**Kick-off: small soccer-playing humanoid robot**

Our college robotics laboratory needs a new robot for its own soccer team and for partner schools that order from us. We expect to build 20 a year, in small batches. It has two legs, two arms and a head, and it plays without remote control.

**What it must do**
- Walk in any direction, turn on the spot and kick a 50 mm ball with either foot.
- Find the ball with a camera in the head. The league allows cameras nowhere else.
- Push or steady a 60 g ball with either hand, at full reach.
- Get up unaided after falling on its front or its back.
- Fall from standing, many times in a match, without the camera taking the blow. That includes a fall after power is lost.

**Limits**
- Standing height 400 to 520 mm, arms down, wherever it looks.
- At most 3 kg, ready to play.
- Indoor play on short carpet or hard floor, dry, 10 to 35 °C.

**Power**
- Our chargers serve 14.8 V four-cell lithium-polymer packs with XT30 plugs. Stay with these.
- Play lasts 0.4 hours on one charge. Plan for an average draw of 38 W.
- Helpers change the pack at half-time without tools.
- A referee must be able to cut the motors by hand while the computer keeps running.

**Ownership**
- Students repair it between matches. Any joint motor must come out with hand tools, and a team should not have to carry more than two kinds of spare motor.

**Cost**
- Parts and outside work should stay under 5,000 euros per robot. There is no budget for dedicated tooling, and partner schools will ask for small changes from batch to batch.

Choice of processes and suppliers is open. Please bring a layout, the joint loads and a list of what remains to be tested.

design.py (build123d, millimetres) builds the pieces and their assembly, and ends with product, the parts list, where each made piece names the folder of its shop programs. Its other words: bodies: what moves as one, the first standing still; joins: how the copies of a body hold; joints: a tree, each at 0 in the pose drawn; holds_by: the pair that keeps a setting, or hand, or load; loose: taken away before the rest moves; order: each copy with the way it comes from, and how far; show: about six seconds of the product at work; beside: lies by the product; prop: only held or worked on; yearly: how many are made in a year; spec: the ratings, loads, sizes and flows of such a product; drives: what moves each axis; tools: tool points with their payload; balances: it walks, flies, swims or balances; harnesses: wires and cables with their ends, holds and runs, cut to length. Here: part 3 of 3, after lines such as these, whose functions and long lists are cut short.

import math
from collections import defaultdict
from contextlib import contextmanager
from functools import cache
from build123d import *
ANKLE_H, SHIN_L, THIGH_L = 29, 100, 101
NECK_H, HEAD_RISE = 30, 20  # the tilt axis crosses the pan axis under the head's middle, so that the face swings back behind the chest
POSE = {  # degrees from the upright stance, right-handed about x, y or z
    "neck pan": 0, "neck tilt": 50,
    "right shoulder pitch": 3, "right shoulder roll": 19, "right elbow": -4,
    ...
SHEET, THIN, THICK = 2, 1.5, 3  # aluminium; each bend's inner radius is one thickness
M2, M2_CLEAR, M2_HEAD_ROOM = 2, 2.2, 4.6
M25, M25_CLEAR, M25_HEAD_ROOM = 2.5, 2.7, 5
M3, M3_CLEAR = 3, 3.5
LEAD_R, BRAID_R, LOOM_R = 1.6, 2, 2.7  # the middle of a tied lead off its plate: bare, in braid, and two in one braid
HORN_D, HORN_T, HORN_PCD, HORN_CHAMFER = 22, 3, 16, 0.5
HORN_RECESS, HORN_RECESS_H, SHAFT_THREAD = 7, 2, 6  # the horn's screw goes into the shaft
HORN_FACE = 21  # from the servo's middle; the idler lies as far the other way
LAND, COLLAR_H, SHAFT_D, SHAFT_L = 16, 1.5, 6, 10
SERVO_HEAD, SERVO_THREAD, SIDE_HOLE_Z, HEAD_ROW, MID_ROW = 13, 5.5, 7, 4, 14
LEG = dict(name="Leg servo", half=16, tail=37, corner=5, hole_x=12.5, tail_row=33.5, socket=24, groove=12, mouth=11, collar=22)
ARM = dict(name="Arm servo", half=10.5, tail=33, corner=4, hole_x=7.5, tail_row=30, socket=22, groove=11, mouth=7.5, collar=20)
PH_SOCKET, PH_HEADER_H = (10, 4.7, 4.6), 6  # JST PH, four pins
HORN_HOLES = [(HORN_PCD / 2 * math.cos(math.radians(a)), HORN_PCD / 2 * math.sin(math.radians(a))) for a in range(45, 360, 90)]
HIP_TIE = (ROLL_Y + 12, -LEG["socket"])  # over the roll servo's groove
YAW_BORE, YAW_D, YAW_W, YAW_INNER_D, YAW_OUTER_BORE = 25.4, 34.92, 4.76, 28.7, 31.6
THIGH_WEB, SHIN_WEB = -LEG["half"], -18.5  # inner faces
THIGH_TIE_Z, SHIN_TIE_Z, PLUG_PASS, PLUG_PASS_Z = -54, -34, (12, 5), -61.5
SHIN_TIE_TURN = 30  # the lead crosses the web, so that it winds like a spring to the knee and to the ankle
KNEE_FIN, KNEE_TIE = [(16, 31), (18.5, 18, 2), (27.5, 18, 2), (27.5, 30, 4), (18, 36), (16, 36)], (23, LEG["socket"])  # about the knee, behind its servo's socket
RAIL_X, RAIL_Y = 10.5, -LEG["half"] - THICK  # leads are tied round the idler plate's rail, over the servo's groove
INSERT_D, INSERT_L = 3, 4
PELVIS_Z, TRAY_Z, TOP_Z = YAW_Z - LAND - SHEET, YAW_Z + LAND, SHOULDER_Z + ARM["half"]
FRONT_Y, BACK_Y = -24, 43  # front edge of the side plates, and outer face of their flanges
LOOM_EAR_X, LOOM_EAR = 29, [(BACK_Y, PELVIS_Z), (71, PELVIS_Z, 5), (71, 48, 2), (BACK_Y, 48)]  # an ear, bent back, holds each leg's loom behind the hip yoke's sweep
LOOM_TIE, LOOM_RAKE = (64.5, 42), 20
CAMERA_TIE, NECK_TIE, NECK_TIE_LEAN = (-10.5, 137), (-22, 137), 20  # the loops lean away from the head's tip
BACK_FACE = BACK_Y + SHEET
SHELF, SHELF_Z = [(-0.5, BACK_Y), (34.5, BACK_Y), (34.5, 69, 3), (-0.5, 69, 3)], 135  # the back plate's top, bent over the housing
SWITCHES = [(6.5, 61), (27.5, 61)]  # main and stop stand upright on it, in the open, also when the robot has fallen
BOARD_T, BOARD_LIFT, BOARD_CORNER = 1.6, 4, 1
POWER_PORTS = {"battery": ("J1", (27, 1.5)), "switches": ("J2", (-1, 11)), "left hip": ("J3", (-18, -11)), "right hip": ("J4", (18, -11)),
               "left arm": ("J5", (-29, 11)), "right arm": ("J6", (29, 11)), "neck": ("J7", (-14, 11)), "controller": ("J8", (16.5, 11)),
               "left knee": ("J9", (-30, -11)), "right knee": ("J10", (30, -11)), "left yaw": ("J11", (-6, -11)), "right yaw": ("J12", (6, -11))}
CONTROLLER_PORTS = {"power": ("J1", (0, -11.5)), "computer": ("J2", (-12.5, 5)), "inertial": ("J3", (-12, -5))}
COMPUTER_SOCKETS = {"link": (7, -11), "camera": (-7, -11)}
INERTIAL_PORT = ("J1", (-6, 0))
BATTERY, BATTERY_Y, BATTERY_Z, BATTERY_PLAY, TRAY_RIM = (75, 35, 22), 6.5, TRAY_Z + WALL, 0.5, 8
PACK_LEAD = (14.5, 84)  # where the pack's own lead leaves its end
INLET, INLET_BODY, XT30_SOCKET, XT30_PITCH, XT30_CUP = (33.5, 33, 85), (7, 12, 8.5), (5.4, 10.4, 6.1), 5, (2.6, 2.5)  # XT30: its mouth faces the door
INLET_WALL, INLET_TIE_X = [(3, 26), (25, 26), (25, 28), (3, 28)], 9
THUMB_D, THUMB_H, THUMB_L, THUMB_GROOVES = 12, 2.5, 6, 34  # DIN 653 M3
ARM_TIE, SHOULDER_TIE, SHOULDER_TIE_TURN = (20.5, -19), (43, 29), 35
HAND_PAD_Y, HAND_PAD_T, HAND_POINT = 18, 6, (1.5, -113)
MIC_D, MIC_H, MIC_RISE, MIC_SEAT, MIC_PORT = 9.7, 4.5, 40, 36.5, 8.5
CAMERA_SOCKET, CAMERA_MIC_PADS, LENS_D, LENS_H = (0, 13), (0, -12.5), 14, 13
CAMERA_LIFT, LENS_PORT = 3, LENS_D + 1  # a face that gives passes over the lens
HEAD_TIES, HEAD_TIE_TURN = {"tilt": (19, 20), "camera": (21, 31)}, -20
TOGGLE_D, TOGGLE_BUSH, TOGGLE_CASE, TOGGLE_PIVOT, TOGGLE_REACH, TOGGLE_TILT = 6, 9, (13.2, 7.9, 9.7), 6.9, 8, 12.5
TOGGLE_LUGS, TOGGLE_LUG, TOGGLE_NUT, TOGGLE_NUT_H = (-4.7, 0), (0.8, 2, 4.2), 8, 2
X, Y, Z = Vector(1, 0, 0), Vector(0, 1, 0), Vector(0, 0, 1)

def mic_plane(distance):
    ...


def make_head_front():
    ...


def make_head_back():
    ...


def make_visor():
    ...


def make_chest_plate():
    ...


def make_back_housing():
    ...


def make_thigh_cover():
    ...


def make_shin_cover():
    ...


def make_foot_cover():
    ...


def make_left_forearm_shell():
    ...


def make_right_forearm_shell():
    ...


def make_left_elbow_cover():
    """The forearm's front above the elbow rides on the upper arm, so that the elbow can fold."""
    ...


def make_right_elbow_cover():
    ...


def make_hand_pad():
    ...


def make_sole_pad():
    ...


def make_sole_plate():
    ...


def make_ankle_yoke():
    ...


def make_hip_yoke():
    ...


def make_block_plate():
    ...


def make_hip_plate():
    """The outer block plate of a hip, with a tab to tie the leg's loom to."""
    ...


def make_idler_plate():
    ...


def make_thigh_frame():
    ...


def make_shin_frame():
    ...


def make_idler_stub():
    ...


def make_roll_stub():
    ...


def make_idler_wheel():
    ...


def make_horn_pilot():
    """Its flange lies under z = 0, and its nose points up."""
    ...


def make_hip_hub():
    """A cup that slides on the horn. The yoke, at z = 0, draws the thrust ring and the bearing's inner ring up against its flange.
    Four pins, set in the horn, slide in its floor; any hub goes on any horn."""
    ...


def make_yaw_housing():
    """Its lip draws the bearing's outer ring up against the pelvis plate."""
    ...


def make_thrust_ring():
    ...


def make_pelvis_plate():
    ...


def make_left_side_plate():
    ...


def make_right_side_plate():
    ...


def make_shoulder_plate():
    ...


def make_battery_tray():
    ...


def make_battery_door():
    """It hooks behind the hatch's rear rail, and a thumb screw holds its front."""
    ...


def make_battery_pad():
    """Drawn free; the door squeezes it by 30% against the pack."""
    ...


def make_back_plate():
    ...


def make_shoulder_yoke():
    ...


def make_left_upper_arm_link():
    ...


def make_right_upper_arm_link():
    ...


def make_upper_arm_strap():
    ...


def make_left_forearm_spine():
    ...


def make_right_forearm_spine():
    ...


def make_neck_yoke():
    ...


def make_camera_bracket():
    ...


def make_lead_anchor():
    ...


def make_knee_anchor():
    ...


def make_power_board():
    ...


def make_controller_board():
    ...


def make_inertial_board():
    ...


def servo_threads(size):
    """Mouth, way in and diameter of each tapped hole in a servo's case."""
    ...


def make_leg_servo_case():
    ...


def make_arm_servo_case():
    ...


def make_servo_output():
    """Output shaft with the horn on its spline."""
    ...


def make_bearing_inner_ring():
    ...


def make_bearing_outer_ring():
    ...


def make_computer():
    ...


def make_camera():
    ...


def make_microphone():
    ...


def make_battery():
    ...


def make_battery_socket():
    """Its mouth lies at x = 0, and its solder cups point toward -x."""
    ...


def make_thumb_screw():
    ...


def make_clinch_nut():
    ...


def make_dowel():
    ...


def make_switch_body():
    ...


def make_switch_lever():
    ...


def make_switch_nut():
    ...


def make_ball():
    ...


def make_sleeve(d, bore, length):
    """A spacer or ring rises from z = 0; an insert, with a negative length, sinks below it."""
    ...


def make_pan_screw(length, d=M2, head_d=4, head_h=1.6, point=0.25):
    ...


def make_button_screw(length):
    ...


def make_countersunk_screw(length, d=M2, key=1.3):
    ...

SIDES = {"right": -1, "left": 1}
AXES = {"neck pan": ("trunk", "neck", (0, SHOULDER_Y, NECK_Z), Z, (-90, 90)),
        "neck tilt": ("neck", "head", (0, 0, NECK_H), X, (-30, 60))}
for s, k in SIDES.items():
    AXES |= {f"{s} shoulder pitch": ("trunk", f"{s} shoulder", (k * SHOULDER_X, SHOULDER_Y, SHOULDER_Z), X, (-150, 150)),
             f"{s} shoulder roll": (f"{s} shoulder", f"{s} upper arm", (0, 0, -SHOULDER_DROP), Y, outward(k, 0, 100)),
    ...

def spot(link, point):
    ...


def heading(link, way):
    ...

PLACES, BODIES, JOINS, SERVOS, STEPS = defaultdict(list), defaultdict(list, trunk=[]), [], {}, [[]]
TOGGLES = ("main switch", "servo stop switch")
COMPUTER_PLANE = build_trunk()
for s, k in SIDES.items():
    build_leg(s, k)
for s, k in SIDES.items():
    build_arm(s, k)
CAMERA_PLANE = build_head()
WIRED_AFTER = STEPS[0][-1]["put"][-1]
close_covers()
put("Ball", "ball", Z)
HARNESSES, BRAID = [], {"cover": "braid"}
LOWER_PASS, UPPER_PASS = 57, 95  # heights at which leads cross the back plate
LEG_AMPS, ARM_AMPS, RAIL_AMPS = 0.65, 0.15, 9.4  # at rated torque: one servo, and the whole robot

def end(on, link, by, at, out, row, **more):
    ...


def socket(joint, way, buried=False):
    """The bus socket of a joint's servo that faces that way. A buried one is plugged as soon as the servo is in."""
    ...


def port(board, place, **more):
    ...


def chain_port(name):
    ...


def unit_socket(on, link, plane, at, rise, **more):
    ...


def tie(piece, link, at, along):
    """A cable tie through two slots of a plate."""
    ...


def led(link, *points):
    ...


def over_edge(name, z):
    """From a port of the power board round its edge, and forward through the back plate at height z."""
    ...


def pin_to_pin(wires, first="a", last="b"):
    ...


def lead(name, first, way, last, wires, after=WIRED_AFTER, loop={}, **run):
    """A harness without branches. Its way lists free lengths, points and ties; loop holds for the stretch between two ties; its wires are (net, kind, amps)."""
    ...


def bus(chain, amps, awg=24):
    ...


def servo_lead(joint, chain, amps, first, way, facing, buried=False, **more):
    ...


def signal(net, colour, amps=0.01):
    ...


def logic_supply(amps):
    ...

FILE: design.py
def wire_leg(s, k):
    hip, knee, thigh, shin, ankle = (f"{s} {link}" for link in ("hip", "knee", "thigh", "shin", "ankle"))
    through_gap = lambda link, z: led(link, (-k * 17.5, 33, z), (-k * 14, 21, z), (-k * 6, 19, z))
    HARNESSES.append({
        "name": f"{s.capitalize()} leg loom", "after": WIRED_AFTER,
        "ends": {"hip_port": chain_port(hip), "knee_port": chain_port(knee), "hip": socket(f"{hip} roll", X * k), "knee": socket(knee, -Y)},
        "holds": {"ear": tie("Back plate", "trunk", (k * (LOOM_EAR_X - LOOM_R), *LOOM_TIE), (-Z).rotate(Axis.X, LOOM_RAKE)),
                  "tab": tie("Hip plate", hip, (k * (LAND + SHEET + LOOM_R), *HIP_TIE), -Y),
                  "rail": tie("Idler plate", hip, (k * RAIL_X, RAIL_Y - LEAD_R, 3.5 - LEG["socket"]), -Z),
                  "web": tie("Thigh frame", thigh, (0, THIGH_WEB + LEAD_R, THIGH_TIE_Z), -Z)},
        "runs": [["hip_port", 29, "ear"], ["knee_port", 27, "ear"],
                 {"via": ["ear", 125, *led("trunk", (k * 34, 80, 10)), *led(hip, (k * 16, 74, -24)), "tab"], **BRAID},
                 ["tab", 16, "hip"],
                 {"via": ["tab", 142, *led(hip, (k * 21, 38, -31), (k * 18, 21, -28), (k * 11, 19, -16), (k * 11, 18.5, 10), (k * 11, 12, 15.5), (k * 13, -12, 15.5), (k * 14, -18.5, 9), (k * 14, -19, -9)), "rail"], "dressed": True},
                 {"via": ["rail", 120, *led(hip, (k * 12, -20, -38)), *led(thigh, (k * 14, 3, -49), (-k * 13, 5, -49), (-k * 9, -12, -43)), "web"], **BRAID},
                 ["web", 28, *led(thigh, (0, -17, PLUG_PASS_Z), (0, -19.5, -68)), "knee"]],
        "wires": pin_to_pin(bus(hip, 2 * LEG_AMPS), "hip_port", "hip") + pin_to_pin(bus(knee, 3 * LEG_AMPS), "knee_port", "knee")})
    knee_tie = tie("Knee anchor", thigh, (0, KNEE_TIE[0], KNEE_TIE[1] - THIGH_L), Y)
    ankle_tie = tie("Idler plate", ankle, (RAIL_X, RAIL_Y - BRAID_R, LEG["socket"] + 3.5), -Z)
    shin_tie = tie("Shin frame", shin, (0, SHIN_WEB + BRAID_R, SHIN_TIE_Z), (-X).rotate(Axis.Y, -SHIN_TIE_TURN))
    servo_lead(f"{hip} yaw", hip, LEG_AMPS, chain_port(f"{s} yaw"), [56, *over_edge(f"{s} yaw", LOWER_PASS), *led("trunk", (k * 8, 30, 54))], X * -k, buried=True)
    servo_lead(f"{hip} pitch", hip, LEG_AMPS, socket(f"{hip} roll", X * -k), [39, *through_gap(hip, -LEG["socket"])], Y, buried=True, after=SERVOS[f"{hip} roll"]["parts"][0])
    servo_lead(f"{ankle} pitch", knee, 2 * LEG_AMPS, socket(knee, Y),
               [10, knee_tie, 116, *led(thigh, (k * 8, 40, -86)), *led(shin, (10, 22, -20), (13, -4, -28)), shin_tie, 94, *led(shin, (-14, -8, -40), (-4, 6, -46)), *led(ankle, (10, -15, 46)), ankle_tie,
                26, *led(ankle, (8, -24, 18), (2, -23, 22))], -Y, loop=BRAID)
    servo_lead(f"{ankle} roll", knee, LEG_AMPS, socket(f"{ankle} pitch", Y, buried=True), [39, *through_gap(ankle, LEG["socket"])[::-1]], X * -k, after=SERVOS[f"{ankle} roll"]["parts"][0])


def wire_arm(s, k):
    chain, arm = f"{s} arm", f"{s} upper arm"
    top_tie = tie("Shoulder plate", "trunk", (k * SHOULDER_TIE[0], SHOULDER_TIE[1], TOP_Z + SHEET + BRAID_R), (X * k).rotate(Axis.Z, k * SHOULDER_TIE_TURN))
    arm_tie = tie(f"{s.capitalize()} upper arm link", arm, (k * ARM_TIE[0], LAND + THIN + BRAID_R, ARM_TIE[1]), X * k)
    servo_lead(f"{s} shoulder pitch", chain, 3 * ARM_AMPS, chain_port(chain), [60, *over_edge(chain, UPPER_PASS), *led("trunk", (k * 32, 31, 97))], -Z, buried=True)
    servo_lead(f"{s} shoulder roll", chain, 2 * ARM_AMPS, socket(f"{s} shoulder pitch", Z),
               [14, top_tie, 131, *led("trunk", (k * 56, 52, 126), (k * 58, 60, 104), (k * 62, 44, 84)), arm_tie, 35, *led(arm, (k * 29, 12, -20))], X * k, loop=BRAID)
    servo_lead(f"{s} elbow", chain, ARM_AMPS, socket(f"{s} shoulder roll", X * -k), [60, *led(arm, (-k * 13, 8, -22), (-k * 11, 20, -22), (0, 20, -32), (k * 3, 17, -44))], Y,
               after=SERVOS[f"{s} elbow"]["parts"][0], dressed=True)


def wire_head():
    upward, inward = Z.rotate(Axis.Y, -NECK_TIE_LEAN), (-Y).rotate(Axis.X, HEAD_TIE_TURN)
    servo_lead("neck pan", "neck", 2 * ARM_AMPS, chain_port("neck"), [60, *over_edge("neck", UPPER_PASS), *led("trunk", (14, 30, 99))], X, buried=True)
    servo_lead("neck tilt", "neck", ARM_AMPS, socket("neck pan", -X, buried=True),
               [36, *led("trunk", (-14, 32, 120)), tie("Back plate", "trunk", (NECK_TIE[0], BACK_Y - BRAID_R, NECK_TIE[1]), upward), 105, *led("trunk", (-24, 43, 180)),
                tie("Lead anchor", "head", (0, *HEAD_TIES["tilt"]), inward), 10], Y, loop=BRAID)
    lead("Camera lead", unit_socket("Computer-1", "trunk", COMPUTER_PLANE, COMPUTER_SOCKETS["camera"], BOARD_T + PH_HEADER_H, keyed="the camera's lead is all black"),
         [70, *led("trunk", (16, 66, 110), (-2, 66, 122), (-8, 54, 129)), tie("Back plate", "trunk", (CAMERA_TIE[0], BACK_FACE + BRAID_R, CAMERA_TIE[1]), upward),
          122, *led("trunk", (-22, 46, 184)), tie("Lead anchor", "head", (0, *HEAD_TIES["camera"]), inward), 30, *led("head", (0, 8, 37))],
         unit_socket("Camera-1", "head", CAMERA_PLANE, CAMERA_SOCKET, -PH_HEADER_H),
         [signal("VBUS", "black", 0.2), signal("D-", "black"), signal("D+", "black"), signal("GND", "black", 0.2)], loop=BRAID, cover="twisted")
    lead("Microphone lead", end("Camera-1", "head", "solder", CAMERA_PLANE.from_local_coords((*CAMERA_MIC_PADS, BOARD_T)), -Y, X, pitch=2.5),
         [70, *led("head", (8, -25, 12), (20, -22, 22), (10, -22, 34))],
         end("Microphone-1", "head", "solder", mic_plane(MIC_SEAT - MIC_H).origin + Z * HEAD_RISE, -mic_plane(0).z_dir, X, pitch=2.5),
         [signal("MIC", "red"), signal("GND", "black")], after="Camera-1", cover="twisted")

def wire_trunk():
    supply, (x, y, z) = [("VBAT", "AWG16 silicone red", RAIL_AMPS), ("GND", "AWG16 silicone black", RAIL_AMPS)], INLET
    lead("Pack lead", end("Battery-1", "trunk", "lead", (BATTERY[0] / 2, *PACK_LEAD), X, Z, pitch=XT30_PITCH), [33],
         end("Battery socket-1", "trunk", "XT30", INLET, X, Z), supply, after="Battery-1")
    lead("Battery lead", port("Power", POWER_PORTS["battery"], out=heading("trunk", -Y)), [53, *led("trunk", (-22, 33, 82)), tie("Battery tray", "trunk", (INLET_TIE_X, INLET_WALL[-1][1] + 3.2, z), X), 13],
         end("Battery socket-1", "trunk", "solder", (x - INLET_BODY[2] - XT30_CUP[1], y, z), -X, Z, pitch=XT30_PITCH, after="Battery socket-1"), supply, after="Power board-1", cover="sleeve")
    lead("Controller lead", port("Power", POWER_PORTS["controller"]), [25], port("Controller", CONTROLLER_PORTS["power"]),
         [*logic_supply(0.85), signal("BUS", "grey"), signal("ENABLE", "yellow"), signal("SENSE", "blue")])
    lead("Computer lead", port("Controller", CONTROLLER_PORTS["computer"]), [35], unit_socket("Computer-1", "trunk", COMPUTER_PLANE, COMPUTER_SOCKETS["link"], BOARD_T + PH_HEADER_H),
         [*logic_supply(0.8), signal("TX", "yellow"), signal("RX", "blue")])
    lead("Inertial lead", port("Controller", CONTROLLER_PORTS["inertial"]), [62, *led("trunk", (-7, 61, 102), (-7, 52, UPPER_PASS), (-6, 39, 93))],
         port("Inertial", INERTIAL_PORT, after="Inertial board-1"), [signal("GND", "black"), signal("+3V3", "red"), signal("SDA", "blue"), signal("SCL", "yellow")])
    lugs = {name: end(f"Switch body-{n}", "trunk", "solder", (x, y - TOGGLE_LUGS[0] / 2, SHELF_Z - TOGGLE_CASE[2] - TOGGLE_LUG[2]), -Z, Y, pitch=-TOGGLE_LUGS[0], after=f"Switch body-{n}")
            for n, (name, (x, y)) in enumerate(zip(("main", "stop"), SWITCHES), 1)}
    wires = zip([signal("ON", "red"), signal("GND", "black"), signal("STOP_A", "yellow"), signal("STOP_B", "blue")], ("main.1", "main.2", "stop.1", "stop.2"))
    HARNESSES.append({"name": "Switch lead", "after": WIRED_AFTER, "ends": {"board": port("Power", POWER_PORTS["switches"], keyed="its plug and socket are red"), **lugs},
                      "runs": [["board", 40, *led("trunk", (3, 67, 100)), "main"], ["board", 55, *led("trunk", (18, 67, 96), (29, 66, 108)), "stop"]],
                      "wires": [[net, f"board.{pin}", lug, kind, amps] for pin, ((net, kind, amps), lug) in enumerate(wires, 1)]})


wire_trunk()
wire_head()
for s, k in SIDES.items():
    wire_leg(s, k)
    wire_arm(s, k)

# ---------------------------------------------------------------- Assembly

def placed(piece, shape):
    return [place * shape for place in PLACES[piece]]


if __name__ == "__main__":
    assembly = Compound(children=[
        *placed("Pelvis plate", make_pelvis_plate()),  # Pelvis plate
        *placed("Left side plate", make_left_side_plate()),  # Left side plate
        *placed("Right side plate", make_right_side_plate()),  # Right side plate
        *placed("Shoulder plate", make_shoulder_plate()),  # Shoulder plate
        *placed("Battery tray", make_battery_tray()),  # Battery tray
        *placed("Back plate", make_back_plate()),  # Back plate
        *placed("Hip yoke", make_hip_yoke()),  # Hip yoke
        *placed("Block plate", make_block_plate()),  # Block plate
        *placed("Hip plate", make_hip_plate()),  # Hip plate
        *placed("Idler plate", make_idler_plate()),  # Idler plate
        *placed("Thigh frame", make_thigh_frame()),  # Thigh frame
        *placed("Shin frame", make_shin_frame()),  # Shin frame
        *placed("Ankle yoke", make_ankle_yoke()),  # Ankle yoke
        *placed("Sole plate", make_sole_plate()),  # Sole plate
        *placed("Shoulder yoke", make_shoulder_yoke()),  # Shoulder yoke
        *placed("Left upper arm link", make_left_upper_arm_link()),  # Left upper arm link
        *placed("Right upper arm link", make_right_upper_arm_link()),  # Right upper arm link
        *placed("Upper arm strap", make_upper_arm_strap()),  # Upper arm strap
        *placed("Left forearm spine", make_left_forearm_spine()),  # Left forearm spine
        *placed("Right forearm spine", make_right_forearm_spine()),  # Right forearm spine
        *placed("Neck yoke", make_neck_yoke()),  # Neck yoke
        *placed("Camera bracket", make_camera_bracket()),  # Camera bracket
        *placed("Head front", make_head_front()),  # Head front
        *placed("Head back", make_head_back()),  # Head back
        *placed("Chest plate", make_chest_plate()),  # Chest plate
        *placed("Thigh cover", make_thigh_cover()),  # Thigh cover
        *placed("Shin cover", make_shin_cover()),  # Shin cover
        *placed("Foot cover", make_foot_cover()),  # Foot cover
        *placed("Left forearm shell", make_left_forearm_shell()),  # Left forearm shell
        *placed("Right forearm shell", make_right_forearm_shell()),  # Right forearm shell
        *placed("Left elbow cover", make_left_elbow_cover()),  # Left elbow cover
        *placed("Right elbow cover", make_right_elbow_cover()),  # Right elbow cover
        *placed("Visor", make_visor()),  # Visor
        *placed("Back housing", make_back_housing()),  # Back housing
        *placed("Lead anchor", make_lead_anchor()),  # Lead anchor
        *placed("Knee anchor", make_knee_anchor()),  # Knee anchor
        *placed("Idler stub", make_idler_stub()),  # Idler stub
        *placed("Roll stub", make_roll_stub()),  # Roll stub
        *placed("Idler wheel", make_idler_wheel()),  # Idler wheel
        *placed("Horn pilot", make_horn_pilot()),  # Horn pilot
        *placed("Hip hub", make_hip_hub()),  # Hip hub
        *placed("Yaw housing", make_yaw_housing()),  # Yaw housing
        *placed("Thrust ring", make_thrust_ring()),  # Thrust ring
        *placed("Sole pad", make_sole_pad()),  # Sole pad
        *placed("Hand pad", make_hand_pad()),  # Hand pad
        *placed("Battery door", make_battery_door()),  # Battery door
        *placed("Battery pad", make_battery_pad()),  # Battery pad
        *placed("Power board", make_power_board()),  # Power board
        *placed("Controller board", make_controller_board()),  # Controller board
        *placed("Inertial board", make_inertial_board()),  # Inertial board
        *placed("Leg servo case", make_leg_servo_case()),  # Leg servo case
        *placed("Arm servo case", make_arm_servo_case()),  # Arm servo case
        *placed("Leg servo output", make_servo_output()),  # Leg servo output
        *placed("Arm servo output", make_servo_output()),  # Arm servo output
        *placed("Bearing inner ring", make_bearing_inner_ring()),  # Bearing inner ring
        *placed("Bearing outer ring", make_bearing_outer_ring()),  # Bearing outer ring
        *placed("Yaw bearing inner ring", make_sleeve(YAW_INNER_D, YAW_BORE, YAW_W)),  # Yaw bearing inner ring
        *placed("Yaw bearing outer ring", make_sleeve(YAW_D, YAW_OUTER_BORE, YAW_W)),  # Yaw bearing outer ring
        *placed("Computer", make_computer()),  # Computer
        *placed("Camera", make_camera()),  # Camera
        *placed("Microphone", make_microphone()),  # Microphone
        *placed("Battery", make_battery()),  # Battery
        *placed("Battery socket", make_battery_socket()),  # Battery socket
        *placed("Switch body", make_switch_body()),  # Switch body
        *placed("Switch lever", make_switch_lever()),  # Switch lever
        *placed("Switch nut", make_switch_nut()),  # Switch nut
        *placed("Ball", make_ball()),  # Ball
        *placed("Spacer 3", make_sleeve(4, M2_CLEAR, CAMERA_LIFT)),  # Spacer 3
        *placed("Spacer 4", make_sleeve(4, M2_CLEAR, BOARD_LIFT)),  # Spacer 4
        *placed("Spacer 5", make_sleeve(4, M2_CLEAR, HORN_FACE - LAND)),  # Spacer 5
        *placed("Insert", make_sleeve(INSERT_D, M2, -INSERT_L)),  # Insert
        *placed("Clinch nut", make_clinch_nut()),  # Clinch nut
        *placed("Thumb screw", make_thumb_screw()),  # Thumb screw
        *placed("Dowel", make_dowel()),  # Dowel
        *placed("Screw M2x4", make_pan_screw(4)),  # Screw M2x4
        *placed("Screw M2x5", make_pan_screw(5)),  # Screw M2x5
        *placed("Screw M2x6", make_pan_screw(6)),  # Screw M2x6
        *placed("Screw M2x8", make_pan_screw(8)),  # Screw M2x8
        *placed("Screw M2x12", make_pan_screw(12)),  # Screw M2x12
        *placed("Button screw M2.5x5", make_button_screw(5)),  # Button screw M2.5x5
        *placed("Button screw M2.5x8", make_button_screw(8)),  # Button screw M2.5x8
        *placed("Countersunk screw", make_countersunk_screw(6)),  # Countersunk screw
        *placed("Countersunk screw M2x5", make_countersunk_screw(5)),  # Countersunk screw M2x5
        *placed("Countersunk screw M2.5x6", make_countersunk_screw(6, M25, 1.5)),  # Countersunk screw M2.5x6
        *placed("Tapping screw", make_pan_screw(6.5, 2.2, 4.2, 1.8, 1.75)),  # Tapping screw
    ])


def made(material, finish, *names):
    return {name: {"folder": name.lower().replace(" ", "_"), "material": material, "finish": finish} for name in names}


def thread(mouth, way, d, depth, male=False):
    return {"male": male, "d": d, "pitch": {M2: 0.4, M25: 0.45, M3: 0.5, TOGGLE_D: 0.75}[d], "from": list(mouth), "to": list(mouth + way * depth)}


def bought_servo(size, name, grams):
    return {size["name"] + " case": {"bought": name, "material": "PA6-GF30", "finish": "black plastic", "grams": grams - 5,
                                     "threads": [thread(*hole, SERVO_THREAD) for hole in servo_threads(size)]},
            size["name"] + " output": {"bought": name, "material": "aluminium", "finish": "aluminium", "grams": 5,
                                       "threads": [*(thread(Vector(u, v, HORN_FACE), -Z, M2, HORN_T) for u, v in HORN_HOLES),
                                                   thread(Z * (HORN_FACE - HORN_RECESS_H), -Z, M25, SHAFT_THREAD)]}}


def posture(seconds, **angles):
    return {"move": {(joint := name.replace("_", " ")): angle - POSE.get(joint, 0) for name, angle in angles.items()}, "seconds": seconds}


def as_drawn(part=""):
    return {joint.replace(" ", "_"): angle for joint, angle in POSE.items() if joint.startswith(part)}


# Peak is the stall torque at 14.8 V, rated a third of it; the speed is without load.
RATINGS = {"Leg servo": {"rated": 1.1, "peak": 3.3, "speed": 400}, "Arm servo": {"rated": 0.33, "peak": 1.0, "speed": 305}}
BEARING, TOGGLE = "flanged ball bearing MF128ZZ 8 x 12 x 3.5", "miniature panel toggle switch, M6 bush, short lever, SPST, 3 A 30 V DC"
YAW_BEARING = "thin section ball bearing KAA10XL0, 25.4 x 34.92 x 4.76, four-point contact"

product = {
    "name": "Kid-size soccer humanoid robot",
    "yearly": 20,
    "pieces": {
        **made("aluminium 5052-H32", "#1b1b1d matt anodised", "Pelvis plate", "Left side plate", "Right side plate", "Shoulder plate", "Back plate",
               "Hip yoke", "Yaw housing", "Block plate", "Hip plate", "Idler plate", "Thigh frame", "Shin frame", "Ankle yoke", "Sole plate", "Shoulder yoke", "Upper arm strap",
               "Left upper arm link", "Right upper arm link", "Left forearm spine", "Right forearm spine", "Neck yoke", "Camera bracket"),
        **made("PA12", "white paint", "Head front", "Head back", "Chest plate", "Thigh cover", "Shin cover", "Foot cover",
               "Left forearm shell", "Right forearm shell", "Left elbow cover", "Right elbow cover"),
        **made("PA12", "black plastic", "Back housing", "Battery tray", "Battery door", "Lead anchor", "Knee anchor"),
        **made("resin", "#12282e plastic", "Visor"),
        **made("aluminium 6061-T6", "aluminium", "Idler stub", "Roll stub", "Idler wheel", "Horn pilot", "Hip hub", "Thrust ring"),
        **made("rubber", "black rubber", "Sole pad", "Hand pad"),
        **made("foam", "black foam", "Battery pad"),
        **made("FR4", "green plastic", "Power board", "Controller board", "Inertial board"),
        **bought_servo(LEG, "bus servo 50 x 32 x 35 with horn, metal gears 200:1, potentiometer, overload and heat cut-out, 14.8 V, 3.3 N m at stall", 67),
        **bought_servo(ARM, "bus servo 46 x 21 x 35 with horn, metal gears 200:1, potentiometer, overload and heat cut-out, 14.8 V, 1 N m at stall", 58),
        "Bearing inner ring": {"bought": BEARING, "material": "steel", "finish": "steel", "grams": 0.5},
        "Bearing outer ring": {"bought": BEARING, "material": "steel", "finish": "steel", "grams": 0.7},
        "Yaw bearing inner ring": {"bought": YAW_BEARING, "material": "bearing steel", "finish": "steel", "grams": 5.3},
        "Yaw bearing outer ring": {"bought": YAW_BEARING, "material": "bearing steel", "finish": "steel", "grams": 6.2},
        "Computer": {"bought": "computer module 520 MHz with wireless LAN, 5 V 3 W", "material": "FR4", "finish": "green plastic", "grams": 16},
        "Camera": {"bought": "USB board camera 32 x 32 with M12 lens and microphone pads, 5 V 1 W", "material": "FR4", "finish": "black plastic", "grams": 12},
        "Microphone": {"bought": "electret microphone, 9.7 across, with solder pads", "material": "aluminium", "finish": "black plastic", "grams": 0.8},
        "Battery": {"bought": "lithium polymer battery pack 4S 14.8 V 1100 mAh with protection board, thermistor and XT30 lead", "material": "lithium polymer", "finish": "light grey plastic", "grams": 130},
        "Battery socket": {"bought": "XT30 socket with solder cups, 15 A", "material": "pa6", "finish": "yellow plastic", "grams": 1},
        "Switch body": {"bought": TOGGLE, "material": "brass", "finish": "nickel plated", "grams": 3, "threads": [thread(Z * 0.5, Z, TOGGLE_D, TOGGLE_BUSH - 0.5, True)]},
        "Switch lever": {"bought": TOGGLE, "material": "brass", "finish": "chrome", "grams": 0.6},
        "Switch nut": {"bought": "panel nut M6 x 0.75, 8 across flats", "material": "brass", "finish": "nickel plated", "grams": 0.4, "threads": [thread(Z * 0, Z, TOGGLE_D, TOGGLE_NUT_H)]},
        "Ball": {"bought": "miniature football, 50 mm", "material": "foam", "finish": "#efe9d8 plastic", "grams": 25, "prop": True},
        **{f"Spacer {length}": {"bought": f"round spacer M2 x {length}, bore 2.2, outside 4, nylon", "material": "pa6", "finish": "natural white nylon", "grams": length / 100} for length in (CAMERA_LIFT, BOARD_LIFT)},
        "Spacer 5": {"bought": "round spacer M2 x 5, bore 2.2, outside 4, aluminium", "material": "aluminium", "finish": "aluminium", "grams": 0.12},
        "Insert": {"bought": "INSERT M2x4"},
        **{f"Screw M2x{length}": {"bought": f"ISO7045 M2x{length}"} for length in (4, 5, 6, 8, 12)},
        "Clinch nut": {"bought": "CLINCH M3"},
        "Thumb screw": {"bought": "knurled thumb screw M3 x 6, low, head 12 x 2.5", "material": "stainless steel 303", "finish": "stainless steel", "grams": 2.4, "threads": [thread(Z * 0, -Z, M3, THUMB_L, True)]},
        "Dowel": {"bought": "ISO2338 2x6"},
        **{f"Button screw {size}": {"bought": f"ISO7380 {size}"} for size in ("M2.5x5", "M2.5x8")},
        **{f"Countersunk screw {size}": {"bought": f"ISO10642 {size}"} for size in ("M2x5", "M2.5x6")},
        "Countersunk screw": {"bought": "ISO10642 M2x6"},
        "Tapping screw": {"bought": "TAPPING 2.2x6.5"},
    },
    "bodies": BODIES,
    "joins": JOINS,  # screws in metal also take thread locker, which is not listed
    "joints": [
        *({"name": joint, "type": "hinge", "on": on, "moves": moves, "at": spot(on, at), "axis": heading(on, axis), "range": [end - POSE[joint] for end in ends]}
          for joint, (on, moves, at, axis, ends) in AXES.items()),
        *({"name": name, "type": "hinge", "on": "trunk", "moves": name, "at": spot("trunk", (x, y, SHELF_Z + TOGGLE_PIVOT)), "axis": heading("trunk", X),
           "range": [0, 2 * TOGGLE_TILT], "holds_by": [f"Switch body-{n}", f"Switch lever-{n}"]} for n, (name, (x, y)) in enumerate(zip(TOGGLES, SWITCHES), 1)),
        {"name": "ball", "type": "slide", "on": "trunk", "moves": "ball", "at": spot("ball", (0, 0, 0)), "axis": [0.28, -0.96, 0], "range": [0, 200], "loose": True},
    ],
    "drives": [{"joint": joint, "by": unit["parts"], **RATINGS[unit["size"]["name"]], "brake": False} for joint, unit in SERVOS.items()],
    "tools": [{"on": f"Hand pad-{n}", "at": spot(f"{s} forearm", (k * HAND_POINT[0], HAND_PAD_Y - HAND_PAD_T / 2, HAND_POINT[1])), "payload_kg": 0.06} for n, (s, k) in enumerate(SIDES.items(), 1)],
    "balances": True,
    "beside": ["Ball-1"],
    "harnesses": HARNESSES,
    "order": STEPS[0],
    "spec": {"grams": 2300, "volts": 14.8, "watts": 38, "run_hours": 0.4},
    "show": [
        posture(0.7, neck_pan=-45, neck_tilt=5),
        posture(0.8, neck_pan=55, left_hip_pitch=-2, left_knee=4, left_ankle_pitch=-2, left_ankle_roll=13),
        posture(0.4, neck_pan=30, right_hip_yaw=-18, right_hip_roll=14, right_hip_pitch=-38, right_knee=62, right_ankle_pitch=-26, right_ankle_roll=-7,
                left_hip_roll=4, left_ankle_roll=3, right_shoulder_pitch=20, right_shoulder_roll=35, left_shoulder_pitch=-20),
        posture(0.5, neck_tilt=58, **as_drawn("right"), left_hip_roll=-8, left_hip_pitch=-10, left_knee=20, left_ankle_pitch=-10, left_ankle_roll=15),
        posture(0.6, left_hip_yaw=5, left_hip_roll=-14, left_hip_pitch=5, left_knee=60, left_ankle_pitch=-30, left_ankle_roll=20,
                right_shoulder_pitch=35, right_shoulder_roll=30, right_elbow=-20, left_shoulder_pitch=-45, left_shoulder_roll=-30, left_elbow=-50),
        posture(0.3, left_hip_roll=-8, left_hip_pitch=-22, left_knee=45, left_ankle_pitch=-20, right_shoulder_pitch=0, left_shoulder_pitch=-5),
        posture(0.25, left_hip_roll=-5, left_hip_pitch=-20, left_knee=2, left_ankle_pitch=19, left_ankle_roll=12, right_shoulder_pitch=-25, left_shoulder_pitch=20),
        posture(0.7, ball=200, left_hip_yaw=18, left_hip_pitch=-45, left_knee=8, left_ankle_pitch=12, neck_tilt=20,
                right_shoulder_pitch=-50, right_elbow=-60, left_shoulder_pitch=40, left_elbow=-15),
        posture(1.3, neck_pan=0, neck_tilt=-25, left_hip_yaw=0, left_hip_roll=-6, left_hip_pitch=-9, left_knee=16, left_ankle_pitch=-7,
                right_shoulder_pitch=-135, right_shoulder_roll=35, right_elbow=-40, left_shoulder_pitch=-135, left_shoulder_roll=-35, left_elbow=-40),
        posture(1.0, **as_drawn()),
    ],
}
